**Background**

We supply joint sets to a large maker of small humanoid robots. Its new limbs need a metal-gear servo that turns without end, for joints and small drives. The robot's brackets are already fixed. Our supply contract is renewed every year, so no bought part should tie us to one source.

**Goals**

- At 6 V: 352 degrees a second unloaded and 1.41 N m at stall. At 7.4 V: 1.62 N m at stall.
- Hold 1 kg on a 48 mm arm (0.47 N m) for as long as power is on.
- A pulse of 500 to 2,500 microseconds sets direction and speed. At 1,500 the output holds its angle.
- Free play at the output of 2 degrees at most.
- A blocked output does no damage.
- Worn gears can be changed with a screwdriver.

**Constraints**

- 20,000 a year.
- At most 60 g, 26 mm wide, and 55 mm long with the lead's outlet.
- Body brackets: 2 mm screws on 40 x 19 mm, front and rear, with seats 26.5 mm apart. They bear on 7 mm pads round the screws; between the pads, except at the output axis, the body may stand 2 mm proud.
- The output axis lies on the pattern's long centre line, 8.5 mm from one short row.
- The limb hangs in a U-bracket, 37.4 mm inside, carried on both arms. Its front arm lies 8 mm before the front seat and has an 8 mm hole and eight 2 mm screws on a 14 mm circle. Its rear arm has a 10 mm hole.
- The shaft also takes standard 25-tooth servo horns, 5.9 mm across, with an M3 screw.
- Supply of 6 to 7.4 V, at most 20 W, through a 250 mm three-core lead with a 2.54 mm servo plug.
- Indoor use; room dust must stay out of the gears.

# The design

**What the joint has to deliver**

The arm asks for 1 kg x 9.81 x 48 mm = 0.47 N m, a third of stall at 6 V. The structure is sized for 1.62 N m, the stall at 7.4 V. If that torque leaves through the 48 mm arm, the bracket pushes back with 1.62 / 0.048 = 34 N.

The hard limit is height. The body has 26.5 mm between seats plus 2 mm on each side. Less two 1.2 mm walls, that is 28.1 mm for motor, gears and bearings.

**Fitting motor and gears into 28 mm**

| Choice | Option | Result |
|---|---|---|
| Layout | Motor and planetary stages in line on the output axis | 13 mm motor, 2.5 mm of tooth faces with three planets sharing the load, four 1 mm carriers, two 2.5 mm bearings and a 4 mm angle sensor make 28.5 mm, before any clearance. Too tall |
| | Motor lying down, with a worm | At about 40% efficiency, 7.6 mN m x 258.5 x 0.4 = 0.79 N m. Too weak |
| | Motor upright, spur gears above it, output beside it | Fits. **Chosen** |
| Case screws | Front and rear screws meeting in the middle section | It is 5 mm high, so each gets 2.5 mm of thread |
| | Long screws from the rear into the front case | 6 mm of thread. **Chosen** |
| Angle | Magnet on the shaft | The shaft ends 8.9 mm from the board, so the chip needs a second board and wires |
| | Endless potentiometer on the output axis | Reads the output directly, but wears. **Chosen** |

From the rear seat upward, the motor takes 0.3 to 13.3 mm, the deck ends at 14.5, the gears run from 14.7 to 24.5, and the front face is at 28. Raised panels 1.5 mm high on both faces use the room between the bracket pads.

**Three axes in a row**

Output, centre pin and motor stand 11 and 9 mm apart. Gears 1 and 3 share the centre pin. Gear 2 turns on a side pin directly above the motor, on a bridge over the motor pinion. Its wheel is a hat that reaches down round the bridge.

The motor is 18 mm across with flats at 12.5. A round 18 mm can would reach the centre pin's axis; the flat leaves room for its seat.

The ratio is 5 x 4 x 4 x 42/13 = 258.5, so 15,200 rpm gives 352 degrees a second. With 0.92 per mesh, 0.72 in all, 7.6 mN m at the motor gives 1.41 N m. The 1.62 N m needs 8.7 mN m, which loads the teeth as follows:

| Mesh | Teeth | Module | Face | Tooth force |
|---|---|---|---|---|
| Motor to gear 1 | 10:50 | 0.3 | 1.0 mm | 6 N |
| Gear 1 to gear 2 | 12:48 | 0.3 | 1.4 mm | 22 N |
| Gear 2 to gear 3 | 12:48 | 0.3 | 2.0 mm | 82 N |
| Gear 3 to output | 13:42 | 0.4 | 3.2 mm | 210 N |

In the last mesh, 210 / (3.2 x 0.4 x 0.35) gives about 470 MPa in bending. That is beyond brass, so the last two meshes are case-hardened steel. Wheel 2 sees only 22 N, but on a 12-tooth pinion that is about 890 MPa of contact pressure even in brass, which would dent. It is tough steel, cut as sold. In bending, brass is enough for the first mesh: 5.8 / (1 x 0.3 x 0.35) = 55 MPa, against about 300 at yield. Contact at stall reaches about 500 MPa there and up to 1,900 in the steel meshes, so tooth life has to be worked out.

Gears that pass over each other stand at least 0.6 mm apart.

**Pins and bearings**

The two tooth forces on gear 3 add up to 292 N. Taken as one force on the 10 mm between the bushes, they bend the 2 mm centre pin with 292 x 6.4 x 3.6 / 10 = 673 N mm, or about 860 MPa. It is therefore a hardened dowel pin. Its upper end presses with 187 N. On 2 x 2 mm of plastic that is 47 MPa; a brass bush, 3.5 mm across and 2.3 deep in its seat, brings it to 23.

The output gear runs in a 6 x 10 x 2.5 bearing in front and a 5 x 9 x 2.5 one in the deck. The tooth load of 223 N splits into about 120 and 103 N. If the arm's 34 N hangs on the horn's face alone, it adds up to 34 x 21.25 / 12.7 = 57 N in front and 23 N behind, so 177 and 126 N. Bearings of these sizes carry roughly 200 and 170 N at standstill, to be confirmed with the chosen maker.

The rear arm rides on a flanged 6 x 10 x 3 bearing on a moulded stub. The 34 N acts 1.8 mm from the stub's root: 61 N mm / 20.5 mm³ = 3 MPa.

**Pieces and how they are made**

| Pieces | Material | Process | What it asks of the shape |
|---|---|---|---|
| Front case, middle case, rear cover, horn | PA6-GF30 | Injection moulding | 1.2 mm walls with 0.6 to 1 degree of draft, crush ribs at bearings and seams |
| Output gear | 16MnCr5 | Metal injection moulding, ground journals | 0.2 mm tooth roots, recessed web |
| Pinions 1 to 3, wheel 3 | 16MnCr5 | Turned, hobbed, hardened | Pinion and wheel apart, so that the hob can run out |
| Wheel 2 | 42CrMo4 | Turned, hobbed | Hat shape |
| Wheel 1, motor pinion, bushes | Brass C360 | Turned; gears hobbed | Plain bores |
| Strain relief | TPU | Moulded onto the lead | Flange inside the case |
| Board | FR4 | Etched, reflowed | Edge slots that fit one way only |
| Labels, seal, tapes | PET | Die-cut | Flat |

At 20,000 a year the moulds are well used. One steel forms the deck's seats for bearing, bush and side pin, so their centres don't depend on how pieces are joined.

**Current, heat and the lead**

The motor gives 7.9 mN m at 2.3 A, or 3.4 mN m per ampere, with 6 / 2.3 = 2.6 ohm. Friction helps to hold a load: 0.47 x 0.72 / 258.5 = 1.3 mN m, so 0.38 A and 0.4 W. Lifting it takes 2.5 mN m; with the motor's idle current that is about 0.8 A and 1.7 W. At 7.4 V a stall would draw 2.7 A; the control software has to limit it to 2.6 A, and to 0.5 A after a second's block, which leaves 0.65 W.

Apart from the lead's own ends there are no inner wires. The stiff terminals of motor and potentiometer stand through the board. The lead leaves at the rear seam, and its strain relief has a flange behind the wall.

**Assembly and service**

1. Press the bush, side pin and lower bearing into the middle case, and screw in the motor with its pinion on.
2. Slide gear 1 sideways under the side pin's boss, then push in the centre pin.
3. Add the output gear, gear 2 and gear 3, with grease, and close the front case over the pins.
4. Push the potentiometer into the output gear, which centres it, and only then drive its screw.
5. Solder the board, close the rear cover with four 18 mm screws, and fit idler, front screws, horn and films.

For new gears, take off the horn and the four long screws and pull the front case. No solder joint or seam tape is touched.

Only the motor pinion asks for more, as it is pressed on a soldered motor. Its spare is a middle case with all that is pressed, screwed or soldered into it, pinion and lead included. Its potentiometer is centred with an output gear, which is then taken out again. We supply it with new films for the rear seam: open the case as above, peel off the old films, pull the rear cover, move the gears and the centre pin across, and close the case with the same screws.

**Check against the brief**

| Target | Verdict |
|---|---|
| 352 degrees a second | Missed: 15,200 rpm / 258.5 gives it with no margin, and the drag of the greased train will take some of it. Before release the motor must be wound faster by what that drag costs, which has to be measured; 1.62 N m then takes more current, for which 20 W leaves little room |
| 1.41 and 1.62 N m | To be tested: they rest on 0.72 efficiency, with no margin |
| Hold 0.47 N m | 0.4 W; to be tested for heat |
| Pulse control, hold at neutral | To be tested; the control software is still to be written |
| Play of 2 degrees | Last mesh 0.07 / 8.4 mm = 0.5 degrees; about 1 in all, to be tested |
| Blocked output | The software must cut the current to 0.5 A after 1 s; to be tested. The shock of the stopped rotor on the teeth has to be worked out |
| Gear change | Met: the output gear and gears 1 to 3 are changed singly, the motor pinion only with its whole middle case; that spare costs far more than a pinion and needs new films at the rear seam |
| 60 g | Met, 51 g |
| 26 mm wide, 55 mm long | Met, 23 and about 49 mm |
| Brackets and horns | Met for the 40 x 19 mm pattern, 26.5 mm seats, 5.9 mm spline and panels 1.5 mm proud. 37.4 mm between horn face and idler flange leaves the U-bracket no play: its tolerances have to be worked out |
| 20 W | 2.6 A x 7.4 V = 19 W; to be tested, as it rests on the current limit |
| Lead and plug | Met: three cores, 250 mm, 2.54 mm pitch |
| Dust | Lips overlap at both seams, but the 0.3 mm gap round the shaft leads to an open bearing, which needs a shield or seal; to be tested, no sealing rating |
| More than one source | Missed for motor and potentiometer; met for bearings and screws; the 9 mm side pin is a special length, but simple to make. Before release, motor and potentiometer each need a second maker, who works to a drawing of ours and may want tools paid |
| 20,000 a year | 80 in each of 250 days: moulding suits that at a minute a shot, hobbing and assembly times are still to be added up |

Weak spots:

- Lifting the full load for minutes without a pause will make the controller cut the current back. Whether a drive needs that is a question for the buyer.
- Without power, a loaded arm sinks. Unless the buyer confirms that the robot parks it first, the joint needs a brake.
- The potentiometer is good for a million turns, which is 284 hours at full speed on 6 V. The buyer has yet to name the hours needed; for more, the angle needs a magnet and a second board.
- The gear seats need a position of 0.06 mm, closer than first mouldings give. The moulds must be corrected after the first shots, or some of the fine meshes will run tight or rough.
- At its loosest limits, wheel 3's press fit may slip under its stall torque at 7.4 V. The pinion stubs' general ±0.05 mm exceeds the interference, so they need closer limits, then a test.
- A rear body bracket shares the case screws, so taking it off unclamps the case. To cure that, the case needs screws of its own, and a way for them past gears, motor and board has to be worked out.

The model doesn't yet have the changes named here: it still has the motor wound for 15,200 rpm, one maker each for motor and potentiometer, an open upper bearing, general limits on the pinion stubs, and case screws that a rear bracket shares.

design.py (build123d, millimetres) builds the pieces and their assembly, and ends with product, the parts list, where each made piece names the folder of its shop programs. Its other words: bodies: what moves as one, the first standing still; joins: how the copies of a body hold; joints: a tree, each at 0 in the pose drawn; couples: gears, screws, belts and cables; cables: drawn only; order: each copy with the way it comes from, and how far; show: about six seconds of the product at work; part_of: the larger machine; yearly: how many are made in a year; spec: the ratings, loads, sizes and flows of such a product; drives: what moves each axis; tools: tool points with their payload; tolerances: datums, sizes and fits that matter, by piece. Part 1 of 2:

FILE: design.py
"""Low-profile metal-gear robot servo that turns without end.

The servo's own frame: Z along the output axis, from the rear shoulder toward the horn; X along the case toward the lead.
"""
import math
from collections import namedtuple

from build123d import *


# Case
LENGTH, WIDTH, HEIGHT = 44, 23, 26.5
REAR_SEAM, FRONT_SEAM = 7, 12
CORNER_R, EDGE_R, SEAM_BREAK = 1, 0.4, 0.12
DRAFT = 0.6
WALL = 1.2
LEAD_IN, SLIP = 0.3, 0.1  # SLIP is the room a side round a part that drops in
SCREW_X, SCREW_Y = 40, 19  # pitch of the corner screws, which also take a body bracket
SCREW_D, PILOT_D, CLEAR_D = 2, 1.6, 2.2
HEAD_D, HEAD_H = 3.8, 1.4
LONG_SCREW, SHORT_SCREW, TIP_ROOM = 18, 6, 0.6
LONG_SCREW_TURN, SHORT_SCREW_TURN = 20, 35
SCREW_BOSS_R, ROOM_R = 2, 0.5
PANEL_L, PANEL_W, PANEL_H, PANEL_DRAFT = 39.6, 17.8, 1.5, 8
SCALLOP_R, PANEL_CORNER_R, PANEL_EDGE_R = 4, 0.6, 0.3
LABEL_X, LABEL_L, LABEL_W, LABEL_R = -8.7, 10.6, 14.4, 1
FILM, RECESS, RECESS_GAP = 0.15, 0.2, 0.2
SEAL_D, SEAL_Z = 10, 5.5
TAPE_L, TAPE_W, TAPE_T, TAPE_Z = 28, 10, 0.05, 6  # over the rear seam, on both long sides
RIB, ROOT_R, TAPER = 0.9, 0.4, 0.05  # ribs, inside corners, and the draft of a boss on its radius
LIP, LIP_H, LIP_PLAY = 0.9, 1.2, 0.1
PILOT_RIB_X, PILOT_RIB_Y, PILOT_CRUSH = 14, 5, 0.1  # ribs on deck and lip take up that play, and centre the front case and the rear cover
DECK = 14.5  # top of the gear deck
UNDER_DECK = DECK - WALL
FRONT_FACE = HEIGHT + PANEL_H

# Gear train, 258.5 : 1, greased on teeth and pins, all of it
Gear = namedtuple("Gear", "module teeth shift angle", defaults=(20,))
SHIFT, BACKLASH = 0.35, 0.02  # each hobbed gear's teeth are thinned by the backlash
OUTPUT_BACKLASH, OUTPUT_ROOT_R = 0.05, 0.2  # the output wheel's teeth are moulded: they scatter more, and no hob rounds their roots
MOTOR_PINION, WHEEL_1 = Gear(0.3, 10, SHIFT), Gear(0.3, 50, -SHIFT)
PINION_1, WHEEL_2 = Gear(0.3, 12, SHIFT), Gear(0.3, 48, -SHIFT)
PINION_2, WHEEL_3 = Gear(0.3, 12, SHIFT), Gear(0.3, 48, -SHIFT)
PINION_3, OUTPUT_WHEEL = Gear(0.4, 13, SHIFT), Gear(0.4, 42, -SHIFT)
SPLINE = Gear(0.22, 25, 0, 30)  # the 25-tooth servo spline, 5.9 across
HORN_PRESS = 0.01  # a push fit
SOCKET = SPLINE._replace(module=SPLINE.module - HORN_PRESS / (SPLINE.teeth + 2))
OUTPUT_X = 11.5
CENTRE_X = OUTPUT_X - PINION_3.module * (PINION_3.teeth + OUTPUT_WHEEL.teeth) / 2
MOTOR_X = CENTRE_X - MOTOR_PINION.module * (MOTOR_PINION.teeth + WHEEL_1.teeth) / 2  # the pin of gear 2 stands on this axis too
END_PLAY, THRUST_GAP = 0.1, 0.05  # at each end of every axis, and between gears 1 and 3
GEAR_GAP = 0.6  # between gears that pass over each other: end play takes 0.25 of it at most, and the rest is for tilt and tolerances
TOOTH_BREAK = 0.1
PRESS_1, PRESS_2, PRESS_3 = 0.03, 0.025, 0.025  # interference of the pinions in their wheels
PIN_D, PIN_BORE = 2, 2.03  # reamed, as it is too small to grind; hardening moves it by 0.002, and a pressed wheel closes it by 0.01
PINION_2_BORE = 2.04  # a steel wheel on a thin stub closes this one by up to 0.02
CENTRE_PIN_L, SIDE_PIN_L, PIN_END_ROOM, PIN_BREAK = 14, 9, 0.4, 0.2
BUSH_D, BUSH_BORE, BUSH_L, BUSH_PROUD = 3.5, 2.01, 2.4, 0.1
BUSH_PRESS = 0.04  # before the bush is knurled; the knurl isn't drawn
BUSH_BOSS_D, SEAT_FLOOR, PIN_REST_D = 5.1, 1, 1.6
WHEEL_1_W, WHEEL_2_W, WHEEL_3_W, OUTPUT_WHEEL_W = 1, 1.4, 2, 3.2
STUB_1_D, STUB_2_D, STUB_3_D = 3, 3, 4.4  # bores of the wheels
STUB_PROUD = 0.2  # a pinion's end stands out of its wheel as the thrust face
NOSE_D, NOSE_1, NOSE_2 = 2.9, 0.3, 0.1  # and a plain nose out of its teeth, so that no tooth's end bears
HAT_D, HAT_BORE, HAT_TOP = 9, 7.2, 1.6  # wheel 2 is a hat over the bridge
MOTOR_PINION_L = 1.7
KNURL_D, KNURL_RIDGES, KNURL_W = 1.6, 8, 0.12  # the straight knurl on the motor's shaft bites into the drilled pinion
KNURL_MEAN_D = 1.515  # flanks and roots between its crests are drawn as one round

# Levels of the train
GEAR_1_Z = DECK + BUSH_PROUD + END_PLAY
WHEEL_1_Z = GEAR_1_Z + STUB_PROUD
WHEEL_2_Z = WHEEL_1_Z + WHEEL_1_W + GEAR_GAP
GEAR_3_Z = WHEEL_2_Z + WHEEL_2_W + GEAR_GAP
WHEEL_3_Z = GEAR_3_Z + OUTPUT_WHEEL_W + GEAR_GAP
TRAIN_TOP = WHEEL_3_Z + WHEEL_3_W + STUB_PROUD
HAT_H = WHEEL_3_Z - GEAR_GAP - WHEEL_2_Z
GEAR_2_Z = WHEEL_2_Z + HAT_H - HAT_TOP - STUB_PROUD
LOWER_BUSH_Z, UPPER_BUSH_Z = DECK + BUSH_PROUD - BUSH_L, TRAIN_TOP + END_PLAY + BUSH_L  # floors of the bushes' seats
CENTRE_PIN_Z, SIDE_PIN_Z = (UPPER_BUSH_Z - PIN_END_ROOM - length for length in (CENTRE_PIN_L, SIDE_PIN_L))
PIN_BOSS_TOP = GEAR_2_Z - END_PLAY
Pinion = namedtuple("Pinion", "gear stub_d stub_l length nose bore", defaults=(PIN_BORE,))
SPINDLE_1 = Pinion(PINION_1, STUB_1_D + PRESS_1, WHEEL_1_W + STUB_PROUD, GEAR_3_Z - THRUST_GAP - GEAR_1_Z, NOSE_1)
SPINDLE_2 = Pinion(PINION_2, STUB_2_D + PRESS_2, HAT_TOP + STUB_PROUD, TRAIN_TOP - GEAR_2_Z, NOSE_2, PINION_2_BORE)
SPINDLE_3 = Pinion(PINION_3, STUB_3_D + PRESS_3, WHEEL_3_W + STUB_PROUD, TRAIN_TOP - GEAR_3_Z, 0)

# Bearings: bore, outside, width
Bearing = namedtuple("Bearing", "bore outside width")
UPPER, LOWER = Bearing(6, 10, 2.5), Bearing(5, 9, 2.5)  # MR106 and MR95
IDLER, FLANGE_D, FLANGE_T = Bearing(6, 10, 3), 11.2, 0.6  # MF106ZZ
RING, RING_BREAK, SHIELD_DEPTH, SHIELD_GAP = 0.4, 0.1, 0.2, 0.05  # RING is the wall of a ring
CRUSH_RIBS, CRUSH_R = 6, 0.25  # ribs grip the rings, and give way before a ring is strained
SEAT_CRUSH, STUB_CRUSH = 0.1, 0.2  # on the diameter; the two inner bearings are also shut in by the output gear's shoulders
SEAT_PLAY = 0.04  # on the diameter, between the ribs
PIN_RIBS, PIN_CRUSH = 3, 0.03  # ribs take up the tolerance of the side pin's seat; its loaded end stands in a bush of the front case
SHAFT_GAP, RING_RELIEF = 0.3, 0.25  # a lip round the output shaft covers the open bearing
UPPER_Z, LOWER_Z = TRAIN_TOP + 2 * END_PLAY, DECK - LOWER.width
PEDESTAL_D, PEDESTAL_H, STUB_HOLE_D, STUB_HOLE_L = 6.8, 0.8, 2.1, 6  # the hole takes the kit's 2.6 x 6 screw and washer, which retain the idler
STUB_BREAK = 0.2

# Output gear and horn
SHAFT_Z, SHAFT_TOP = LOWER_Z + END_PLAY, 33.4
COLLAR_D, SHOULDER_D, SPLINE_L = 5.8, 6.6, 3.6
WHEEL_RIM, WHEEL_RECESS, WEB_R = 1.2, 0.7, 0.5
NECK_RELIEF, JOURNAL_BREAK = 0.02, 0.2  # the neck clears the upper bearing's bore
THREAD_D, THREAD_L, TAP_DRILL_D, TAP_DRILL_L = 3, 7.2, 2.5, 9  # for the M3 x 8 horn screw
POT_BORE_L, POT_PLAY = 6, 0.03  # a bore with a flat, which turns the potentiometer's shaft
POT_BITE = 0.05  # a rib bites into that plastic shaft and holds flat on flat, so the angle is read without lash
HORN_D, HORN_H, HORN_Z, HORN_DRAFT = 20, 4.5, 30, 1
HORN_BOSS_D, HORN_BOSS_H, HORN_BOSS_R, HORN_BORE = 7.8, 0.5, 0.25, 3.2
HORN_HOLES, HORN_HOLE_D, HORN_CIRCLE, HORN_ANGLE = 8, 1.5, 14, -5
BRACKET_ARM = 48  # of the rated payload
HORN_HUB_D, HORN_POST_D, HORN_POST_Z, HORN_RIB_L = 8.4, 4, 0.5, 2  # the posts take the kit's 2 mm screws
SOCKET_MINOR_D, SOCKET_LEAD_IN = 5.4, 0.4

# Motor and what holds it
MOTOR_D, MOTOR_FLATS, MOTOR_CAN_L, MOTOR_CAP_D, MOTOR_CAP_L = 18, 12.5, 12.2, 12, 0.8
MOTOR_BOSS_D, MOTOR_BOSS_H, MOTOR_EDGE_R = 4.5, 1, 0.6
MOTOR_SHAFT_D, MOTOR_BORE, MOTOR_SHAFT_BREAK = 1.5, 1.54, 0.15
MOTOR_SCREW_Y, MOTOR_SCREW_D, MOTOR_SCREW_L, MOTOR_THREAD_L = 5.5, 1.6, 3, 2.5
MOTOR_HEAD_D, MOTOR_HEAD_H = 3.2, 1.3
TAG_X, TAG_Y, TAG_Z, TAG_W = 0.2, 5.5, 4.4, 1.2
CRADLE_Z, CRADLE_PLAY, MOTOR_PLAY, MOTOR_ROOM = 8, 0.15, 0.03, 0.3
BRIDGE_D, BRIDGE_T, BRIDGE_CUT, PIN_BOSS_D = 6.5, 1, 0.6, 4.2
BRIDGE_DRAFT = 1
BRIDGE_Z = DECK + MOTOR_PINION_L + MOTOR_ROOM

# Potentiometer and board
POT_D, POT_H, POT_POCKET, POT_BOSS_D = 9.5, 4, 1.5, 11.5
POT_SHAFT_D, POT_SHAFT_L, POT_SHAFT_IN, POT_FLAT, POT_FLAT_L = 2.5, 4, 3, 0.5, 3.4
EAR_Y, EAR_W, EAR_T, EAR_ROOM = 7.3, 4, 1, 0.2
POT_Z = LOWER_Z - SEAT_FLOOR - POT_H
POT_PINS, POT_PITCH, POT_PIN_Y, POT_PIN_Z, POT_PIN_W = 4, 1.8, -7.25, 0.6, 0.6
TERMINAL_T, TERMINAL_OUT = 0.3, 1  # the terminals of motor and potentiometer are stiff strips that stand through the board
TAG_HOLE_D, POT_HOLE_D = 1.6, 1
BOARD_X0, BOARD_X1, BOARD_W, BOARD_T, BOARD_Z = -1.6, 20.3, 19.8, 1, 2.2
BOARD_CORNER, BOARD_CORNER_R = 2.8, 1.5
SLOT_W, SLOT_DEPTH, SLOT_R = 1.6, 0.8, 0.5
KEY_W, KEY_T, KEY_H, KEY_Y, BOARD_PLAY = 1, 0.6, 1, 9.7, 0.3
BOARD_RIB, BOARD_RIB_Y, PAD_W, PAD_L = 1.4, 8.3, 1.2, 2.4
BOARD_RIBS = [(2, 1), (15.6, 1), (3.5, -1), (14, -1)]  # x and side: uneven, so the board goes in one way only
LEAD_PAD_X, LEAD_PAD_PITCH = 15, 2.2
POT_PIN_XS = [(k - (POT_PINS - 1) / 2) * POT_PITCH for k in range(POT_PINS)]

# Lead
CORE_D = 1.3
RELIEF_W, RELIEF_H, RELIEF_COLLAR = 6, 4.6, 1.3
RELIEF_L, RELIEF_TIP_W, RELIEF_TIP_H = 5.2, 5.2, 2.7
RELIEF_ROOT_W, RELIEF_ROOT_H, RELIEF_R, RELIEF_EDGE_R = 5.8, 4, 0.6, 0.25
NOTCH_W, NOTCH_H, NOTCH_DRAFT = 5.3, 3, 5
RELIEF_FLANGE, RELIEF_FLANGE_W, RELIEF_FLANGE_H = 0.9, 8, 5.4  # it takes a pull on the lead to the inside of the case
NECK_SQUEEZE = 0.2  # above and below: the notch squeezes the neck by an eighth
PLUG_L, PLUG_W, PLUG_T, PLUG_PITCH = 14.2, 7.8, 2.6, 2.54  # three-pin servo plug
PLUG_KEY, WIRE_PORT, WIRE_PORT_L, CONTACT_PORT, CONTACT_PORT_L = 0.7, 1.5, 1, 0.9, 6
LEAD_BEND_AT, LEAD_SAG, LEAD_SWING, LEAD_SLANT = 47, 0.6, 1.8, 0.12
COIL_X, COIL_Y, COIL_R, COIL_PITCH, COIL_QUARTERS = 3, 82, 11.5, 4, 10
PLUG_FAN = 8  # the cores part so far before the plug
PLUG_X, PLUG_Y = COIL_X - COIL_R, COIL_Y - PLUG_FAN

UP = (Align.CENTER, Align.CENTER, Align.MIN)
DOWN = (Align.CENTER, Align.CENTER, Align.MAX)
SLOPE = math.tan(math.radians(DRAFT))
REAR_INSET = (FRONT_SEAM - REAR_SEAM) * SLOPE  # the middle case's draft runs on over the rear cover
INNER_WALL = WALL + LIP_PLAY + LIP  # from the outside to the middle case's room


def level(z):
    return Plane.XY.offset(z)


def tip_d(gear):
    return gear.module * (gear.teeth + 2 + 2 * gear.shift)


def root_d(gear):
    return gear.module * (gear.teeth - 2.5 + 2 * gear.shift)


def corners():
    return GridLocations(SCREW_X, SCREW_Y, 2, 2)


def tooth_outline(gear, backlash=BACKLASH, root_r=0):
    """Involute spur teeth, one of them on +X. Where the roots are rounded, the involute starts just above their radius."""
    angle = math.radians(gear.angle)
    base = gear.module * gear.teeth / 2 * math.cos(angle)
    root, tip = root_d(gear) / 2, tip_d(gear) / 2
    thick = (math.pi / 2 + 2 * gear.shift * math.tan(angle) - backlash / gear.module) / gear.teeth + math.tan(angle) - angle

    def flank(r, side):
        roll = math.acos(min(base / r, 1))
        half = thick - math.tan(roll) + roll
        return r * math.cos(half), side * r * math.sin(half)

    start = max(base, root + 1.2 * root_r)
    radii = [start + (tip - start) * k / 4 for k in range(5)]
    with BuildSketch() as tooth:
        with BuildLine():
            for side in (1, -1):
                Line(flank(0.95 * root, side), flank(start, side))
                Spline(*[flank(r, side) for r in radii])
            ThreePointArc(flank(tip, 1), (tip, 0), flank(tip, -1))
            Line(flank(0.95 * root, 1), flank(0.95 * root, -1))
        make_face()
    with BuildSketch() as wheel:
        Circle(root)
        with PolarLocations(0, gear.teeth):
            add(tooth.sketch)
        if root_r:
            fillet([v for v in wheel.vertices() if math.isclose(math.hypot(v.X, v.Y), root, abs_tol=0.001)], root_r)
    return wheel.sketch


def case_outline(inset=0):
    with BuildSketch() as outline:
        RectangleRounded(LENGTH - 2 * inset, WIDTH - 2 * inset, CORNER_R - inset)
    return outline.sketch


def room_outline(inset):
    """What lies so far inside the case's faces, cut back round the four screw bosses."""
    radius = SCREW_BOSS_R + inset - WALL
    with BuildSketch() as outline:
        Rectangle(LENGTH - 2 * inset, WIDTH - 2 * inset)
        with GridLocations(LENGTH, WIDTH, 2, 2):
            RectangleRounded(LENGTH - SCREW_X + 2 * radius, WIDTH - SCREW_Y + 2 * radius, radius, mode=Mode.SUBTRACT)
        fillet([v for v in outline.vertices() if max(abs(v.X) - LENGTH / 2, abs(v.Y) - WIDTH / 2) > -inset - 0.01], ROOM_R)
    return outline.sketch


def panel_outline(inset=0):
    with BuildSketch() as outline:
        Rectangle(PANEL_L - 2 * inset, PANEL_W - 2 * inset)
        with corners():
            Circle(SCALLOP_R + inset, mode=Mode.SUBTRACT)
        fillet(outline.vertices(), PANEL_CORNER_R)
    return outline.sketch


def drafted(outline, start, end, angle=DRAFT, rounded=0):
    """The outline extruded from one level to another, narrowing as it goes; its upper edge may be rounded."""
    with BuildPart() as body:
        extrude(level(start) * outline, end - start, dir=(0, 0, 1))
        sides = [face for face in body.faces() if abs(face.normal_at().Z) < 0.5]
        draft(sides, Plane(origin=(0, 0, start), z_dir=(0, 0, end - start)), angle)
        if rounded:
            fillet(body.edges().group_by(Axis.Z)[-1], rounded)
    return body.part


def shell(seam, shoulder, inset=0):
    """An open box with a raised panel and a label recess: the body of the front case and of the rear cover."""
    with BuildPart() as box:
        add(drafted(case_outline(inset), seam, shoulder, rounded=EDGE_R))
        chamfer(box.edges().group_by(Axis.Z)[0], SEAM_BREAK)
        add(drafted(panel_outline(), shoulder, shoulder + PANEL_H, PANEL_DRAFT, PANEL_EDGE_R))
        ledge = box.faces().filter_by(Plane.XY).sort_by(Axis.Z)[-2]
        fillet(ledge.inner_wires()[0].edges(), PANEL_EDGE_R)
        with BuildSketch(level(shoulder + PANEL_H)):
            with Locations((LABEL_X, 0)):
                RectangleRounded(LABEL_L + 2 * RECESS_GAP, LABEL_W + 2 * RECESS_GAP, LABEL_R + RECESS_GAP)
        extrude(amount=-RECESS, mode=Mode.SUBTRACT)
        add(drafted(room_outline(WALL + inset), seam, shoulder - WALL, rounded=PANEL_EDGE_R), mode=Mode.SUBTRACT)
        add(drafted(panel_outline(WALL), shoulder - WALL, shoulder - WALL + PANEL_H, PANEL_DRAFT, PANEL_EDGE_R), mode=Mode.SUBTRACT)
    return box.part


def seat(diameter, depth, lead_in=LEAD_IN):
    """The room of a blind seat with its lead-in, from its mouth at z = 0 upward."""
    with BuildPart() as room:
        Cylinder(diameter / 2, depth, align=UP)
        Cone(diameter / 2 + lead_in / 2, diameter / 2, lead_in, align=UP)
    return room.part


def crush_ribs(crest_d, length, inward, count=CRUSH_RIBS):
    """Round ribs along Z from z = 0, whose crests lie on a diameter: in a seat if they point inward, or on a stub."""
    with BuildPart() as ribs:
        with PolarLocations(crest_d / 2 + (CRUSH_R if inward else -CRUSH_R), count):
            Cylinder(CRUSH_R, length, align=UP)
    return ribs.part


def ribbed_seat(diameter, depth, crush=SEAT_CRUSH, count=CRUSH_RIBS):
    """The room of an outer ring or a pin, from its mouth at z = 0 upward; the ribs begin behind the lead-in."""
    with BuildPart() as room:
        add(seat(diameter + SEAT_PLAY, depth))
        with Locations((0, 0, 2 * LEAD_IN)):
            add(crush_ribs(diameter - crush, depth, inward=True, count=count), mode=Mode.SUBTRACT)
    return room.part


def pilot_ribs(mouth, length):
    """Eight ribs with tapered tips, from z = 0 upward, which bite into a mouth that lies so far inside the case's faces."""
    inset = 2 * (mouth - PILOT_CRUSH + CRUSH_R)
    with BuildPart() as ribs:
        with GridLocations(2 * PILOT_RIB_X, WIDTH - inset, 2, 2):
            Cylinder(CRUSH_R, length, align=UP)
        with GridLocations(LENGTH - inset, 2 * PILOT_RIB_Y, 2, 2):
            Cylinder(CRUSH_R, length, align=UP)
        chamfer(ribs.edges().group_by(Axis.Z)[-1], PILOT_CRUSH + TAPER)
    return ribs.part


def make_front_case():
    ceiling = FRONT_FACE - WALL
    bosses = [(OUTPUT_X, UPPER.outside + 2 * WALL), (CENTRE_X, BUSH_D + 2 * WALL), (MOTOR_X, BUSH_D + 2 * WALL)]
    with BuildPart() as case:
        add(shell(FRONT_SEAM, HEIGHT))
        # bosses and ribs
        for x, d in bosses:
            with Locations((x, 0, UPPER_Z)):
                Cone(d / 2, d / 2 + TAPER, ceiling - UPPER_Z, align=UP)
        with BuildSketch(level(HEIGHT - WALL)):
            Rectangle(PANEL_L - WALL, RIB)
            with Locations(*[(x, 0) for x, _ in bosses]):
                Rectangle(RIB, PANEL_W - WALL)
        extrude(amount=PANEL_H)
        # seats of the upper bearing and of the two pins' bushes
        with Locations((OUTPUT_X, 0, UPPER_Z)):
            add(ribbed_seat(UPPER.outside, UPPER.width), mode=Mode.SUBTRACT)
            Cylinder(UPPER.bore / 2 + 2 * RING, UPPER.width + RING_RELIEF, align=UP, mode=Mode.SUBTRACT)
            Hole(UPPER.bore / 2 + SHAFT_GAP)
        with Locations((CENTRE_X, 0, UPPER_Z), (MOTOR_X, 0, UPPER_Z)):
            add(seat(BUSH_D, UPPER_BUSH_Z - UPPER_Z), mode=Mode.SUBTRACT)
        # one pilot hole takes the long screw from behind and the short one from the front
        with Locations(level(HEIGHT), Plane(origin=(0, 0, FRONT_SEAM), z_dir=(0, 0, -1), x_dir=(1, 0, 0))):
            with corners():
                CounterSinkHole(PILOT_D / 2, SCREW_D / 2, (HEIGHT - FRONT_SEAM) / 2, 60)
    return case.part


def notch(start=LENGTH / 2 - INNER_WALL - RELIEF_FLANGE, end=LENGTH / 2 + WALL, oversize=0):
    """The notch for the strain relief along X, half in the middle case and half in the rear cover, about z = 0."""
    with BuildPart() as room:
        with BuildSketch(Plane.YZ.offset(start)):
            Trapezoid(NOTCH_W + oversize, NOTCH_H / 2 + oversize, 90 - NOTCH_DRAFT, align=(Align.CENTER, Align.MIN))
            mirror(about=Plane.XZ)
        extrude(amount=end - start)
    return room.part


def bridge_room():
    """Under the bridge: the seat of the motor's boss, and the room of its pinion."""
    with BuildPart() as room:
        with Locations((MOTOR_X, 0, UNDER_DECK)):
            add(seat(MOTOR_BOSS_D + MOTOR_PLAY, WALL))
        with Locations((MOTOR_X, 0, DECK)):
            Cone((MOTOR_BOSS_D + MOTOR_PLAY) / 2, PIN_BOSS_D / 2 + TAPER, BRIDGE_Z - DECK, align=UP)
    return room.part


def make_middle_case():
    lip_z, pot_top = REAR_SEAM - LIP_H, POT_Z + POT_H
    board_top, side = BOARD_Z + BOARD_T, WIDTH / 2 - WALL - LIP_PLAY - TAPER - REAR_INSET
    with BuildPart() as case:
        add(drafted(case_outline(), FRONT_SEAM, REAR_SEAM))
        chamfer(case.edges().group_by(Axis.Z)[0] + case.edges().group_by(Axis.Z)[-1], SEAM_BREAK)
        # the deck and the lip are the pilots of the front case and the rear cover
        add(drafted(room_outline(WALL + LIP_PLAY), FRONT_SEAM, DECK))
        chamfer(case.edges().group_by(Axis.Z)[-1], LEAD_IN)
        add(drafted(room_outline(WALL + LIP_PLAY + REAR_INSET), REAR_SEAM, lip_z))
        chamfer(case.edges().group_by(Axis.Z)[0], LEAD_IN, LEAD_IN / 3)
        with Locations((0, 0, FRONT_SEAM)):
            add(pilot_ribs(WALL, DECK - FRONT_SEAM - 2 * LEAD_IN))
        with Locations(Pos(0, 0, REAR_SEAM) * Rot(180, 0, 0)):
            add(pilot_ribs(WALL + REAR_INSET, LIP_H - LEAD_IN - SLIP))
        add(drafted(room_outline(INNER_WALL), lip_z, UNDER_DECK, rounded=ROOT_R), mode=Mode.SUBTRACT)
        # cradle of the motor
        with BuildSketch(level(UNDER_DECK)):
            with Locations((MOTOR_X, 0)):
                with GridLocations(MOTOR_FLATS + 2 * CRADLE_PLAY + WALL, 0, 2, 1):
                    Rectangle(WALL, WIDTH - 2 * INNER_WALL + LIP)
        extrude(amount=CRADLE_Z - UNDER_DECK, taper=DRAFT)
        # bosses of the bush, the lower bearing and the potentiometer
        for x, d, z in ((CENTRE_X, BUSH_BOSS_D, LOWER_BUSH_Z - SEAT_FLOOR), (OUTPUT_X, POT_BOSS_D, pot_top - POT_POCKET)):
            with Locations((x, 0, z)):
                Cone(d / 2 - TAPER, d / 2, UNDER_DECK - z, align=UP)
        with BuildSketch(level(UNDER_DECK)):
            with Locations((OUTPUT_X, EAR_Y)):
                Circle(EAR_W / 2 + SLIP)
                Rectangle(EAR_W + 2 * SLIP, WIDTH / 2 - INNER_WALL + LIP / 2 - EAR_Y, align=(Align.CENTER, Align.MIN))
        extrude(amount=POT_Z + EAR_T - UNDER_DECK, taper=DRAFT)
        with Locations((OUTPUT_X, EAR_Y, POT_Z + EAR_T)):
            add(seat(PILOT_D, SHORT_SCREW - EAR_T + TIP_ROOM), mode=Mode.SUBTRACT)
            Cylinder(EAR_W / 2 + EAR_ROOM, POT_Z + EAR_T - lip_z, align=DOWN, mode=Mode.SUBTRACT)  # the wall is cut back round the ear
        with Locations((OUTPUT_X, 0, pot_top - POT_POCKET)):
            add(seat(POT_D + 2 * SLIP, POT_POCKET), mode=Mode.SUBTRACT)
            Hole(LOWER.bore / 2 + 2 * RING)
        # ribs that the board lies on, each with a key for its slot
        for x, way in BOARD_RIBS:
            with BuildSketch(level(UNDER_DECK)):
                with Locations((x, way * (BOARD_RIB_Y + side) / 2)):
                    Rectangle(BOARD_RIB, side - BOARD_RIB_Y)
            extrude(amount=board_top - UNDER_DECK, taper=DRAFT)
            with Locations((x, way * KEY_Y, board_top)):
                Box(KEY_W, KEY_T, KEY_H, align=DOWN)
        # bridge over the motor pinion, open toward gear 1, with the seat of gear 2's pin
        with BuildSketch(level(DECK)):
            with Locations((MOTOR_X, 0)):
                Circle(BRIDGE_D / 2)
            with Locations((MOTOR_X + BRIDGE_CUT, 0)):
                Rectangle(BRIDGE_D, BRIDGE_D, align=(Align.MIN, Align.CENTER), mode=Mode.SUBTRACT)
        extrude(amount=BRIDGE_Z + BRIDGE_T - DECK, taper=BRIDGE_DRAFT)
        with Locations((MOTOR_X, 0, BRIDGE_Z)):
            Cone(PIN_BOSS_D / 2, PIN_BOSS_D / 2 - TAPER, PIN_BOSS_TOP - BRIDGE_Z, align=UP)
        add(bridge_room(), mode=Mode.SUBTRACT)
        # seats and holes from the gear side
        for x, z, room in ((OUTPUT_X, DECK, ribbed_seat(LOWER.outside, LOWER.width)),
                           (CENTRE_X, DECK, seat(BUSH_D, DECK - LOWER_BUSH_Z)),
                           (MOTOR_X, PIN_BOSS_TOP, ribbed_seat(PIN_D, PIN_BOSS_TOP - SIDE_PIN_Z, PIN_CRUSH, PIN_RIBS))):
            with Locations(Pos(x, 0, z) * Rot(180, 0, 0)):
                add(room, mode=Mode.SUBTRACT)
        with Locations((CENTRE_X, 0, LOWER_BUSH_Z)):
            Cylinder(PIN_REST_D / 2, CENTRE_PIN_Z - LOWER_BUSH_Z, align=UP)  # the centre pin stands on it, equally deep in both bushes
        with Locations((MOTOR_X, MOTOR_SCREW_Y, DECK), (MOTOR_X, -MOTOR_SCREW_Y, DECK)):
            Hole(MOTOR_SCREW_D / 2 + SLIP)
        with corners():
            Hole(CLEAR_D / 2)
        with Locations((0, 0, REAR_SEAM)):
            add(notch(), mode=Mode.SUBTRACT)
    return case.part


def make_rear_cover():
    """Drawn with its panel up: z = 0 is the shoulder, and the seam lies below."""
    with BuildPart() as cover:
        add(shell(-REAR_SEAM, 0, REAR_INSET))
        with Locations((OUTPUT_X, 0, PANEL_H)):
            Cone(PEDESTAL_D / 2 + TAPER, PEDESTAL_D / 2, PEDESTAL_H, align=UP)
            Cylinder((IDLER.bore - SEAT_PLAY) / 2, PEDESTAL_H + IDLER.width, align=UP)
        chamfer(cover.edges().group_by(Axis.Z)[-1], STUB_BREAK)
        with Locations((OUTPUT_X, 0, PANEL_H + PEDESTAL_H)):
            add(crush_ribs(IDLER.bore + STUB_CRUSH, IDLER.width - 2 * LEAD_IN, inward=False))
        with Locations((OUTPUT_X, 0, -WALL)):
            Cone(STUB_HOLE_D / 2 + RIB, STUB_HOLE_D / 2 + RIB + 2 * TAPER, PANEL_H, align=UP)
        with Locations((OUTPUT_X, 0, PANEL_H + PEDESTAL_H + IDLER.width)):
            Hole(STUB_HOLE_D / 2, STUB_HOLE_L)
        # pads that trap the board
        with BuildSketch(level(-WALL)):
            with Locations(*[(x, -way * (BOARD_RIB_Y + PAD_L / 2)) for x, way in BOARD_RIBS]):
                Rectangle(PAD_W, PAD_L)
        extrude(amount=WALL - BOARD_Z + BOARD_PLAY)
        # the ledge is cut back behind the motor's can
        with BuildSketch(level(-WALL)):
            with Locations((MOTOR_X, 0)):
                Circle(MOTOR_D / 2 + MOTOR_ROOM)
        extrude(amount=WALL + MOTOR_ROOM + MOTOR_CAN_L - UNDER_DECK, mode=Mode.SUBTRACT)
        with corners():
            Hole(CLEAR_D / 2)
        with Locations((0, 0, -REAR_SEAM)):
            add(notch(), mode=Mode.SUBTRACT)
    return cover.part


def make_horn():
    socket = SHAFT_TOP - HORN_Z
    with BuildPart() as horn:
        with BuildSketch():
            Circle(HORN_D / 2)
        extrude(amount=HORN_H, taper=HORN_DRAFT)
        fillet(horn.edges().group_by(Axis.Z)[-1], PANEL_EDGE_R)
        with BuildSketch(level(HORN_H)):
            Circle(HORN_BOSS_D / 2)
        extrude(amount=HORN_BOSS_H, taper=PANEL_DRAFT)
        fillet(horn.edges().group_by(Axis.Z)[-1], HORN_BOSS_R)
        with BuildSketch(mode=Mode.PRIVATE) as hollow:
            Circle(HORN_D / 2 - WALL)
        add(drafted(hollow.sketch, 0, HORN_H - WALL, HORN_DRAFT, ROOT_R), mode=Mode.SUBTRACT)
        # hub, screw posts and ribs
        Cone(HORN_HUB_D / 2, HORN_HUB_D / 2 + TAPER, HORN_H - WALL, align=UP)
        with BuildSketch(level(HORN_POST_Z)):
            with PolarLocations(HORN_CIRCLE / 2, HORN_HOLES):
                Circle(HORN_POST_D / 2)
                Rectangle(HORN_D - HORN_CIRCLE - WALL, HORN_POST_D / 2)
            with PolarLocations(HORN_HUB_D / 2 + HORN_RIB_L / 4, HORN_HOLES):
                Rectangle(HORN_RIB_L, RIB)
        extrude(amount=HORN_H - WALL - HORN_POST_Z)
        # socket for the 25-tooth spline
        extrude(tooth_outline(SOCKET, backlash=0), socket, mode=Mode.SUBTRACT)
        Cylinder(SOCKET_MINOR_D / 2, socket, align=UP, mode=Mode.SUBTRACT)
        Cone(tip_d(SPLINE) / 2 + SLIP, SOCKET_MINOR_D / 2 - TAPER, SOCKET_LEAD_IN, align=UP, mode=Mode.SUBTRACT)
        Hole(HORN_BORE / 2, 2 * HORN_H)
        fillet(horn.faces().sort_by(Axis.Z)[-1].inner_wires()[0].edges(), HORN_BOSS_R)
        with PolarLocations(HORN_CIRCLE / 2, HORN_HOLES):
            Hole(HORN_HOLE_D / 2, 2 * HORN_H)
    return horn.part


def lead_way(start, end):
    with BuildPart() as room:
        with BuildSketch(Plane.YZ.offset(start)):
            SlotOverall(3 * CORE_D, CORE_D)
        extrude(amount=end - start)
    return room.part


def make_strain_relief():
    """Moulded onto the lead, to whose PVC it bonds over its whole length. Along X, with x = 0 on the case's end wall."""
    with BuildPart() as relief:
        add(notch(-INNER_WALL - LIP_PLAY, 0, NECK_SQUEEZE))  # the neck
        with BuildSketch(Plane.YZ.offset(-INNER_WALL - LIP_PLAY)):
            RectangleRounded(RELIEF_FLANGE_W, RELIEF_FLANGE_H, RELIEF_R)
        extrude(amount=-RELIEF_FLANGE)
        with BuildSketch(Plane.YZ):
            RectangleRounded(RELIEF_W, RELIEF_H, RELIEF_R)
        extrude(amount=RELIEF_COLLAR)
        with BuildSketch(Plane.YZ.offset(RELIEF_COLLAR)):
            RectangleRounded(RELIEF_ROOT_W, RELIEF_ROOT_H, RELIEF_R)
        with BuildSketch(Plane.YZ.offset(RELIEF_L)):
            RectangleRounded(RELIEF_TIP_W, RELIEF_TIP_H, RELIEF_R)
        loft()
        fillet(relief.edges().group_by(Axis.X)[-1], RELIEF_EDGE_R)
        add(lead_way(-RELIEF_L, RELIEF_L), mode=Mode.SUBTRACT)
    return relief.part


def make_label():
    with BuildPart() as label:
        with BuildSketch():
            RectangleRounded(LABEL_L, LABEL_W, LABEL_R)
        extrude(amount=FILM)
    return label.part


def make_case_seal():
    with BuildPart() as seal:
        Cylinder(SEAL_D / 2, FILM, align=UP)
    return seal.part


def make_seam_tape():
    with BuildPart() as tape:
        Box(TAPE_L, TAPE_W, TAPE_T, align=UP)
    return tape.part


def wheel(gear, width, bore):
    with BuildPart() as disc:
        extrude(tooth_outline(gear), width)
        with Locations((0, 0, width)):
            CounterSinkHole(bore / 2, bore / 2 + TOOTH_BREAK, width, 90)
    return disc.part


def pinion(spindle):
    """The stub that is pressed into the wheel starts at z = 0; the teeth and the nose follow."""
    with BuildPart() as piece:
        Cylinder(spindle.stub_d / 2, spindle.stub_l, align=UP)
        chamfer(piece.edges().sort_by(Axis.Z)[0], STUB_PROUD, TOOTH_BREAK)
        extrude(level(spindle.stub_l) * tooth_outline(spindle.gear), spindle.length - spindle.nose - spindle.stub_l)
        if spindle.nose:
            with Locations((0, 0, spindle.length)):
                Cylinder(NOSE_D / 2, spindle.nose, align=DOWN)
        Hole(spindle.bore / 2, spindle.length)
    return piece.part


def make_motor_pinion():
    return wheel(MOTOR_PINION, MOTOR_PINION_L, MOTOR_SHAFT_D)


def make_wheel_1():
    return wheel(WHEEL_1, WHEEL_1_W, STUB_1_D)


def make_wheel_2():
    with BuildPart() as hat:
        extrude(tooth_outline(WHEEL_2), WHEEL_2_W)
        Cylinder(HAT_D / 2, HAT_H, align=UP)
        chamfer(hat.edges().sort_by(Axis.Z)[-1], LEAD_IN)
        Cylinder(HAT_BORE / 2, HAT_H - HAT_TOP, align=UP, mode=Mode.SUBTRACT)
        with Locations((0, 0, HAT_H)):
            CounterSinkHole(STUB_2_D / 2, STUB_2_D / 2 + TOOTH_BREAK, HAT_H, 90)
    return hat.part


def make_wheel_3():
    return wheel(WHEEL_3, WHEEL_3_W, STUB_3_D)


def make_pinion_1():
    return pinion(SPINDLE_1)


def make_pinion_2():
    return pinion(SPINDLE_2)


def make_pinion_3():
    return pinion(SPINDLE_3)


def flatted_shaft(play=0):
    """The section of the potentiometer's shaft, with its flat toward +X."""
    with BuildSketch() as section:
        Circle((POT_SHAFT_D + play) / 2)
        with Locations(((POT_SHAFT_D + play) / 2 - POT_FLAT, 0)):
            Rectangle(POT_SHAFT_D, 2 * POT_SHAFT_D, align=(Align.MIN, Align.CENTER), mode=Mode.SUBTRACT)
    return section.sketch


# Levels on the output gear, from its rear end
JOURNAL_END, WHEEL_START = DECK + END_PLAY - SHAFT_Z, GEAR_3_Z - SHAFT_Z
WHEEL_END, SHOULDER_END = WHEEL_START + OUTPUT_WHEEL_W, UPPER_Z - END_PLAY - SHAFT_Z
NECK_START, SHAFT_L = UPPER_Z + UPPER.width - SHAFT_Z, SHAFT_TOP - SHAFT_Z


def output_body(stock=0):
    """Shaft, wheel and spline of the output gear, as they are moulded; stock is left on the journals and their shoulders."""
    lower, upper, rim = LOWER.bore / 2 + stock, UPPER.bore / 2 + stock, root_d(OUTPUT_WHEEL) / 2 - TOOTH_BREAK
    hub, inside, slant = SHOULDER_D / 2, root_d(OUTPUT_WHEEL) / 2 - WHEEL_RIM, WHEEL_RECESS / 2
    web_start, web_end, spline_start = WHEEL_START + WHEEL_RECESS, WHEEL_END - WHEEL_RECESS, SHAFT_L - SPLINE_L
    with BuildPart() as body:
        with BuildSketch(Plane.XZ) as section:
            Polygon((0, 0), (LOWER.bore / 2 - LEAD_IN, 0), (lower, LEAD_IN + stock), (lower, JOURNAL_END - stock),  # lower journal
                    (COLLAR_D / 2, JOURNAL_END - stock), (COLLAR_D / 2 + TAPER, web_start),  # collar
                    (inside - slant, web_start), (inside, WHEEL_START), (rim, WHEEL_START),  # web and rim
                    (rim, WHEEL_END), (inside, WHEEL_END), (inside - slant, web_end),
                    (hub + TAPER, web_end), (hub, SHOULDER_END + stock),  # shoulder
                    (upper, SHOULDER_END + stock), (upper, NECK_START),  # upper journal
                    (UPPER.bore / 2 - NECK_RELIEF, NECK_START + JOURNAL_BREAK), (tip_d(SPLINE) / 2 - NECK_RELIEF, spline_start),  # neck
                    (0, spline_start), align=None)
            fillet([v for v in section.vertices() if math.isclose(v.Y, web_start) or math.isclose(v.Y, web_end)], WEB_R)
        revolve(axis=Axis.Z)
        with BuildSketch(level(WHEEL_START)):
            add(tooth_outline(OUTPUT_WHEEL, OUTPUT_BACKLASH, OUTPUT_ROOT_R))
            Circle(root_d(OUTPUT_WHEEL) / 2 - WHEEL_RIM / 2, mode=Mode.SUBTRACT)
        extrude(amount=OUTPUT_WHEEL_W)
        extrude(level(spline_start) * tooth_outline(SPLINE, backlash=0), SPLINE_L)
        extrude(flatted_shaft(POT_PLAY), POT_BORE_L, mode=Mode.SUBTRACT)
        chamfer(body.faces().sort_by(Axis.Z)[0].inner_wires()[0].edges(), LEAD_IN)
        with Locations((POT_BITE - POT_SHAFT_D / 2 - CRUSH_R, 0, POT_BORE_L)):
            Cylinder(CRUSH_R, POT_BORE_L - 2 * LEAD_IN, align=DOWN)
        with Locations((0, 0, SHAFT_L)):
            Hole(TAP_DRILL_D / 2, TAP_DRILL_L)
    return body.part


def make_output_gear():
    with BuildPart() as gear:
        add(output_body())
        with Locations((0, 0, SHAFT_L)):
            CounterSinkHole(THREAD_D / 2, THREAD_D / 2 + TOOTH_BREAK, THREAD_L, 90)
    return gear.part


def make_pin_bush():
    """The end that is pressed in first lies on z = 0."""
    with BuildPart() as bush:
        Cylinder((BUSH_D + BUSH_PRESS) / 2, BUSH_L, align=UP)
        chamfer(bush.edges().sort_by(Axis.Z)[0], LEAD_IN)
        with Locations((0, 0, BUSH_L)):
            CounterSinkHole(BUSH_BORE / 2, BUSH_BORE / 2 + PIN_BREAK, BUSH_L, 90)
    return bush.part


def make_board():
    with BuildPart() as board:
        with BuildSketch() as outline:
            with Locations(((BOARD_X0 + BOARD_X1) / 2, 0)):
                Rectangle(BOARD_X1 - BOARD_X0, BOARD_W)
            with Locations((BOARD_X1, BOARD_W / 2), (BOARD_X1, -BOARD_W / 2)):
                RectangleRounded(2 * BOARD_CORNER, 2 * BOARD_CORNER, BOARD_CORNER_R, mode=Mode.SUBTRACT)
            with Locations(*[(x, way * BOARD_W / 2) for x, way in BOARD_RIBS]):
                RectangleRounded(SLOT_W, 2 * SLOT_DEPTH, SLOT_R, mode=Mode.SUBTRACT)
        extrude(amount=BOARD_T)
        with Locations((TAG_X, TAG_Y), (TAG_X, -TAG_Y)):
            Hole(TAG_HOLE_D / 2)
        with Locations(*[(OUTPUT_X + x, POT_PIN_Y) for x in POT_PIN_XS]):
            Hole(POT_HOLE_D / 2)
    return board.part


# Bought parts

def terminal(reach, drop, width):
    """A strip that runs from the origin along +X, then turns toward -Z and ends in a point."""
    with BuildPart() as strip:
        Box(reach + TERMINAL_T / 2, width, TERMINAL_T, align=(Align.MIN, Align.CENTER, Align.MAX))
        with Locations((reach, 0)):
            Box(TERMINAL_T, width, drop, align=DOWN)
        chamfer(strip.edges().filter_by(Axis.X).group_by(Axis.Z)[0], width / 3)
    return strip.part


def make_motor():
    """The face that seats on the deck lies on z = 0."""
    with BuildPart() as motor:
        with BuildSketch():
            Circle(MOTOR_D / 2)
            Rectangle(MOTOR_FLATS, MOTOR_D, mode=Mode.INTERSECT)
        extrude(amount=-MOTOR_CAN_L)
        fillet(motor.edges().group_by(Axis.Z)[-1], MOTOR_EDGE_R)
        Cylinder(MOTOR_CAP_D / 2, MOTOR_CAN_L + MOTOR_CAP_L, align=DOWN)
        Cylinder(MOTOR_BOSS_D / 2, MOTOR_BOSS_H, align=UP)
        with Locations(*[(0, way * TAG_Y, TAG_Z - UNDER_DECK) for way in (1, -1)]):
            add(terminal(TAG_X - MOTOR_X, TAG_Z - BOARD_Z + TERMINAL_OUT, TAG_W))
        Hole(MOTOR_BORE / 2, MOTOR_CAN_L)
        with Locations((0, MOTOR_SCREW_Y), (0, -MOTOR_SCREW_Y)):
            Hole(MOTOR_SCREW_D / 2, MOTOR_THREAD_L)
    return motor.part


def make_motor_shaft():
    with BuildPart() as shaft:
        with Locations((0, 0, WALL)):
            Cylinder(MOTOR_SHAFT_D / 2, WALL + MOTOR_CAN_L - END_PLAY, align=DOWN)
            Cylinder(KNURL_MEAN_D / 2, MOTOR_PINION_L, align=UP)
        chamfer(shaft.edges().sort_by(Axis.Z)[-1], MOTOR_SHAFT_BREAK)
        with BuildSketch(level(WALL)):
            with PolarLocations(KNURL_D / 2 - KNURL_W / 2, KNURL_RIDGES):
                Circle(KNURL_W / 2)
        extrude(amount=MOTOR_PINION_L - MOTOR_SHAFT_BREAK)
    return shaft.part


def make_potentiometer():
    with BuildPart() as pot:
        Cylinder(POT_D / 2, POT_H, align=UP)
        with BuildSketch():
            SlotCenterPoint((0, EAR_Y / 2), (0, EAR_Y), EAR_W)
        extrude(amount=EAR_T)
        with Locations(*[Pos(x, 0, POT_PIN_Z) * Rot(0, 0, -90) for x in POT_PIN_XS]):
            add(terminal(-POT_PIN_Y, POT_Z + POT_PIN_Z - BOARD_Z + TERMINAL_OUT, POT_PIN_W))
        with Locations((0, 0, POT_H)):
            Hole(POT_SHAFT_D / 2 + POT_PLAY, POT_SHAFT_IN + END_PLAY)
        with Locations((0, EAR_Y)):
            Hole(CLEAR_D / 2)
    return pot.part


def make_potentiometer_shaft():
    """It leaves the potentiometer's body at z = 0."""
    flat_start = POT_SHAFT_L - POT_FLAT_L
    with BuildPart() as shaft:
        with Locations((0, 0, flat_start)):
            Cylinder(POT_SHAFT_D / 2, flat_start + POT_SHAFT_IN, align=DOWN)
        extrude(level(flat_start) * flatted_shaft(), POT_FLAT_L)
        chamfer(shaft.faces().sort_by(Axis.Z)[-1].edges(), LEAD_IN)
    return shaft.part


def make_inner_ring(size):
    with BuildPart() as ring:
        Cylinder(size.bore / 2 + RING, size.width, align=UP)
        Hole(size.bore / 2)
        chamfer(ring.edges().filter_by(GeomType.CIRCLE), RING_BREAK)
    return ring.part


def make_outer_ring(size, flanged=False):
    """With its balls, cage and any shields."""
    with BuildPart() as ring:
        Cylinder(size.outside / 2, size.width, align=UP)
        if flanged:
            Cylinder(FLANGE_D / 2, FLANGE_T, align=UP)
        chamfer(ring.edges().group_by(Axis.Z)[0] + ring.edges().group_by(Axis.Z)[-1], RING_BREAK)
        with Locations((0, 0, 0), (0, 0, size.width)):
            Cylinder(size.outside / 2 - RING, 2 * SHIELD_DEPTH, mode=Mode.SUBTRACT)
        Hole(size.bore / 2 + RING + SHIELD_GAP)
    return ring.part


def make_pin(length):
    with BuildPart() as pin:
        Cylinder(PIN_D / 2, length, align=UP)
        chamfer(pin.edges().filter_by(GeomType.CIRCLE), PIN_BREAK)
    return pin.part


def make_screw(length, d=SCREW_D, head_d=HEAD_D, head_h=HEAD_H):
    """Pan head with a cross recess; the face that bears lies on z = 0."""
    with BuildPart() as screw:
        with BuildSketch(Plane.XZ):
            with BuildLine():
                Polyline((0, head_h), (0, -length), (0.35 * d, -length), (d / 2, 0.15 * d - length), (d / 2, 0), (head_d / 2, 0), (head_d / 2, 0.5 * head_h))
                TangentArc((head_d / 2, 0.5 * head_h), (0.42 * head_d, 0.78 * head_h), tangent=(0, 1))
                TangentArc((0, head_h), (0.42 * head_d, 0.78 * head_h), tangent=(1, 0))
            make_face()
        revolve(axis=Axis.Z)
        with BuildSketch(Plane.XZ, Plane.YZ):
            Polygon((-0.1 * d, 0.15 * head_h), (0.1 * d, 0.15 * head_h), (0.6 * d, head_h), (-0.6 * d, head_h), align=None)
        extrude(amount=0.13 * d, both=True, mode=Mode.SUBTRACT)
        with Locations((0, 0, 0.3 * head_h)):
            Cone(0.1 * d, 0.33 * d, head_h * 0.7, align=UP, mode=Mode.SUBTRACT)
    return screw.part


def make_plug():
    """Lies on z = 0; the wires enter at x = 0."""
    with BuildPart() as plug:
        Box(PLUG_L, PLUG_W, PLUG_T, align=(Align.MIN, Align.CENTER, Align.MIN))
        chamfer(plug.edges().filter_by(Axis.X).group_by(Axis.Z)[0], PLUG_KEY)
        for x, size, depth in ((0, WIRE_PORT, WIRE_PORT_L), (PLUG_L, CONTACT_PORT, CONTACT_PORT_L)):
            with Locations(*[(x, k * PLUG_PITCH, PLUG_T / 2) for k in (-1, 0, 1)]):
                Box(2 * depth, size, size, mode=Mode.SUBTRACT)
    return plug.part


LYING = Plane(origin=(0, 0, WIDTH / 2 + TAPE_T), x_dir=(0, 1, 0), z_dir=(1, 0, 0))
FRONT, REAR, TO_LEAD = [1, 0, 0], [-1, 0, 0], [0, 1, 0]


def at(x, z, y=0, turn=0, over=False):
    """A place in the servo's frame, turned about its axis, and turned over if it goes in from behind."""
    return LYING.location * Pos(x, y, z) * Rot(0, 0, turn) * Rot(180 * over, 0, 0)


def point(x, y, z):
    return list(LYING.from_local_coords((x, y, z)))


def way(x, y, z):
    return [z, x, y]


def gap_toward_motor(gear):
    """The turn that brings a gap to face the tooth of a mate on the -X side."""
    return 180 + 180 / gear.teeth


def lead_core(core, colour):
    """From its pad through the strain relief, round the coil and into the plug; core is -1, 0 or 1."""
    y, flange, lying = core * CORE_D, LENGTH / 2 - INNER_WALL - RELIEF_FLANGE, (1.5 + core) * CORE_D
    stations = [(point(LEAD_PAD_X, core * LEAD_PAD_PITCH, BOARD_Z + BOARD_T), way(0, 0, 1)),
                (point(flange, y, REAR_SEAM), TO_LEAD),
                (point(LENGTH / 2 + RELIEF_L, y, REAR_SEAM), TO_LEAD),
                (point(LEAD_BEND_AT, y - LEAD_SAG, REAR_SEAM + LEAD_SWING), [LEAD_SLANT, 1, -LEAD_SLANT])]
    for k in range(COIL_QUARTERS + 1):
        turn, rise = k * math.pi / 2, (COIL_QUARTERS - k) / 4 * COIL_PITCH
        stations.append(([COIL_X + COIL_R * math.cos(turn), COIL_Y + COIL_R * math.sin(turn), lying + rise], [-math.sin(turn), math.cos(turn), 0]))
    stations.append(([PLUG_X - core * PLUG_PITCH, PLUG_Y - WIRE_PORT_L, PLUG_T / 2], [0, -1, 0]))
    return {"d": CORE_D, "finish": colour, "through": [["case", spot, heading] for spot, heading in stations]}

if __name__ == "__main__":
    short_screw, long_screw = make_screw(SHORT_SCREW), make_screw(LONG_SCREW)
    motor_screw = make_screw(MOTOR_SCREW_L, MOTOR_SCREW_D, MOTOR_HEAD_D, MOTOR_HEAD_H)
    bush, label, tape = make_pin_bush(), make_label(), make_seam_tape()
    screw_spots = [(spot.position.X, spot.position.Y) for spot in corners()]
    idler_z = -PANEL_H - PEDESTAL_H
    pinion_3_turn = (gap_toward_motor(OUTPUT_WHEEL) - HORN_ANGLE) * OUTPUT_WHEEL.teeth / PINION_3.teeth
    end_wall = Pos(-LENGTH / 2 + (FRONT_SEAM - SEAL_Z) * SLOPE, 0, SEAL_Z) * Rot(0, -90 - DRAFT, 0)
    side_wall = Pos(0, WIDTH / 2 - (FRONT_SEAM - TAPE_Z) * SLOPE, TAPE_Z) * Rot(-90 - DRAFT, 0, 0)
    assembly = Compound(children=[
        at(0, 0) * make_middle_case(),  # Middle case-1
        at(0, 0) * make_front_case(),  # Front case-1
        at(0, 0, over=True) * make_rear_cover(),  # Rear cover-1
        at(OUTPUT_X, HORN_Z, turn=HORN_ANGLE) * make_horn(),  # Horn-1
        at(OUTPUT_X, SHAFT_Z, turn=HORN_ANGLE) * make_output_gear(),  # Output gear-1
        at(CENTRE_X, TRAIN_TOP, turn=pinion_3_turn, over=True) * make_pinion_3(),  # Pinion 3-1
        at(CENTRE_X, WHEEL_3_Z + WHEEL_3_W, turn=gap_toward_motor(WHEEL_3), over=True) * make_wheel_3(),  # Wheel 3-1
        at(MOTOR_X, GEAR_2_Z) * make_pinion_2(),  # Pinion 2-1
        at(MOTOR_X, WHEEL_2_Z) * make_wheel_2(),  # Wheel 2-1
        at(CENTRE_X, GEAR_1_Z, turn=gap_toward_motor(PINION_1)) * make_pinion_1(),  # Pinion 1-1
        at(CENTRE_X, WHEEL_1_Z, turn=gap_toward_motor(WHEEL_1)) * make_wheel_1(),  # Wheel 1-1
        at(MOTOR_X, DECK) * Pos(0, 0, MOTOR_PINION_L) * Rot(180, 0, 0) * make_motor_pinion(),  # Motor pinion-1
        at(MOTOR_X, UNDER_DECK) * make_motor(),  # Motor-1
        at(MOTOR_X, UNDER_DECK) * make_motor_shaft(),  # Motor shaft-1
        *[at(MOTOR_X, DECK, side * MOTOR_SCREW_Y) * motor_screw for side in (1, -1)],  # Motor screw
        at(CENTRE_X, LOWER_BUSH_Z) * bush,  # Pin bush-1
        at(CENTRE_X, UPPER_BUSH_Z, over=True) * bush,  # Pin bush-2
        at(MOTOR_X, UPPER_BUSH_Z, over=True) * bush,  # Pin bush-3
        at(CENTRE_X, CENTRE_PIN_Z) * make_pin(CENTRE_PIN_L),  # Centre pin-1
        at(MOTOR_X, SIDE_PIN_Z) * make_pin(SIDE_PIN_L),  # Side pin-1
        at(OUTPUT_X, UPPER_Z) * make_outer_ring(UPPER),  # Upper bearing outer ring-1
        at(OUTPUT_X, UPPER_Z) * make_inner_ring(UPPER),  # Upper bearing inner ring-1
        at(OUTPUT_X, LOWER_Z) * make_outer_ring(LOWER),  # Lower bearing outer ring-1
        at(OUTPUT_X, LOWER_Z) * make_inner_ring(LOWER),  # Lower bearing inner ring-1
        at(OUTPUT_X, idler_z, over=True) * make_outer_ring(IDLER, flanged=True),  # Idler bearing outer ring-1
        at(OUTPUT_X, idler_z, over=True) * make_inner_ring(IDLER),  # Idler bearing inner ring-1
        at(OUTPUT_X, POT_Z) * make_potentiometer(),  # Potentiometer-1
        at(OUTPUT_X, POT_Z + POT_H, turn=HORN_ANGLE) * make_potentiometer_shaft(),  # Potentiometer shaft-1
        at(OUTPUT_X, POT_Z, EAR_Y, over=True) * short_screw,  # Potentiometer screw-1
        at(0, BOARD_Z) * make_board(),  # Control board-1
        at(LENGTH / 2, REAR_SEAM) * make_strain_relief(),  # Strain relief-1
        *[at(x, 0, y, turn=LONG_SCREW_TURN, over=True) * long_screw for x, y in screw_spots],  # Case screw
        *[at(x, HEIGHT, y, turn=SHORT_SCREW_TURN) * short_screw for x, y in screw_spots],  # Bracket screw
        at(LABEL_X, FRONT_FACE - RECESS) * label,  # Label-1
        at(LABEL_X, RECESS - PANEL_H, over=True) * label,  # Label-2
        LYING.location * end_wall * make_case_seal(),  # Case seal-1
        *[at(0, 0, turn=turn) * side_wall * tape for turn in (0, 180)],  # Seam tape
        Pos(PLUG_X, PLUG_Y) * Rot(0, 0, -90) * make_plug(),  # Lead plug-1
    ])


def made(folder, material, finish):
    return {"folder": folder, "material": material, "finish": finish}


def bought(name, material, finish, grams, **more):
    return {"bought": name, "material": material, "finish": finish, "grams": grams, **more}


def forming_screw(length, grams):
    thread = {"male": True, "d": SCREW_D, "pitch": -0.6, "from": [0, 0, 0], "to": [0, 0, -length]}
    return bought(f"thread-forming screw for plastics {SCREW_D} x {length}, pan head, cross recess", "steel", "nickel steel", grams, threads=[thread])


def hinge(name, x, z):
    return {"name": name, "type": "hinge", "on": "case", "moves": name, "at": point(x, 0, z), "axis": FRONT}


def mesh(follows, drive, small, large, between):
    return {"follows": follows, "drive": drive, "ratio": -large.teeth / small.teeth, "between": between}


def put(copies, side=FRONT, travel=30):
    return {"put": copies, "from": side, "travel": travel}


def pressed_gear(number, side):
    return {"group": f"gear {number}", "steps": [{"put": [f"Wheel {number}-1"]}, put([f"Pinion {number}-1"], side, 8)]}


def held_round(x, z, d, band, **position):
    return {"at": [x, 0, z], "d": d, "size": [-band, band], **position}


def held_faces(band, *spots):
    return [{"at": list(spot), "place": band} for spot in spots]


def held_pilot(band, inset, seam, z):
    """The four drafted faces of a pilot or of its mouth, which lie so far inside the case's faces at the seam."""
    inset += abs(z - seam) * SLOPE
    return held_faces(band, *[spot for side in (1, -1) for spot in ((side * (LENGTH / 2 - inset), PILOT_RIB_Y + 1, z), (0, side * (WIDTH / 2 - inset), z))])


def held_turned(bore, length, size, *more):
    """A turned piece that stands on z = 0: its bore, its length and any further faces."""
    r = bore / 2 + LEAD_IN
    return {"general": "ISO 2768-fK", "datums": [[r, 0, 0], [0, 0, length / 2]],
            "features": [{"at": [0, 0, length / 2], "d": bore, "size": size}, *held_faces(TURNED_BAND, (r, 0, length), *more)]}


NYLON, BLACK = "PA6-GF30", "#232126 plastic"
BRASS, STEEL, TOUGH_STEEL = "brass C360", "case-hardening steel 16MnCr5", "alloy steel 42CrMo4"
MOTOR_NAME = "brushed DC motor 18 x 12.5 x 13, three-pole iron rotor, 6 V, 15200 rpm, stall 7.9 mNm at 2.3 A, knurled shaft, board terminals"
POT_NAME = "endless potentiometer 5k linear, 9.5 mm, two wipers at 90 degrees, flatted shaft, board terminals, 1 million turns"
UPPER_NAME, LOWER_NAME, IDLER_NAME = "ball bearing MR106, 6 x 10 x 2.5", "ball bearing MR95, 5 x 9 x 2.5", "flanged ball bearing MF106ZZ, 6 x 10 x 3"
FOUR = range(1, 5)
SEAT_POSITION = 0.06  # the diameter of a zone that is placed from the centre pin's seat, so a centre distance holds within half of it
PIN_BORE_LIMITS = [0, 0.02]
SEAT_BAND, GEARBOX_BAND, COVER_BAND, TURNED_BAND = 0.04, 0.05, 0.08, 0.02  # plus or minus

product = {
    "name": "Metal-gear robot servo, continuous rotation",
    "yearly": 20000,
    "part_of": "humanoid robot",
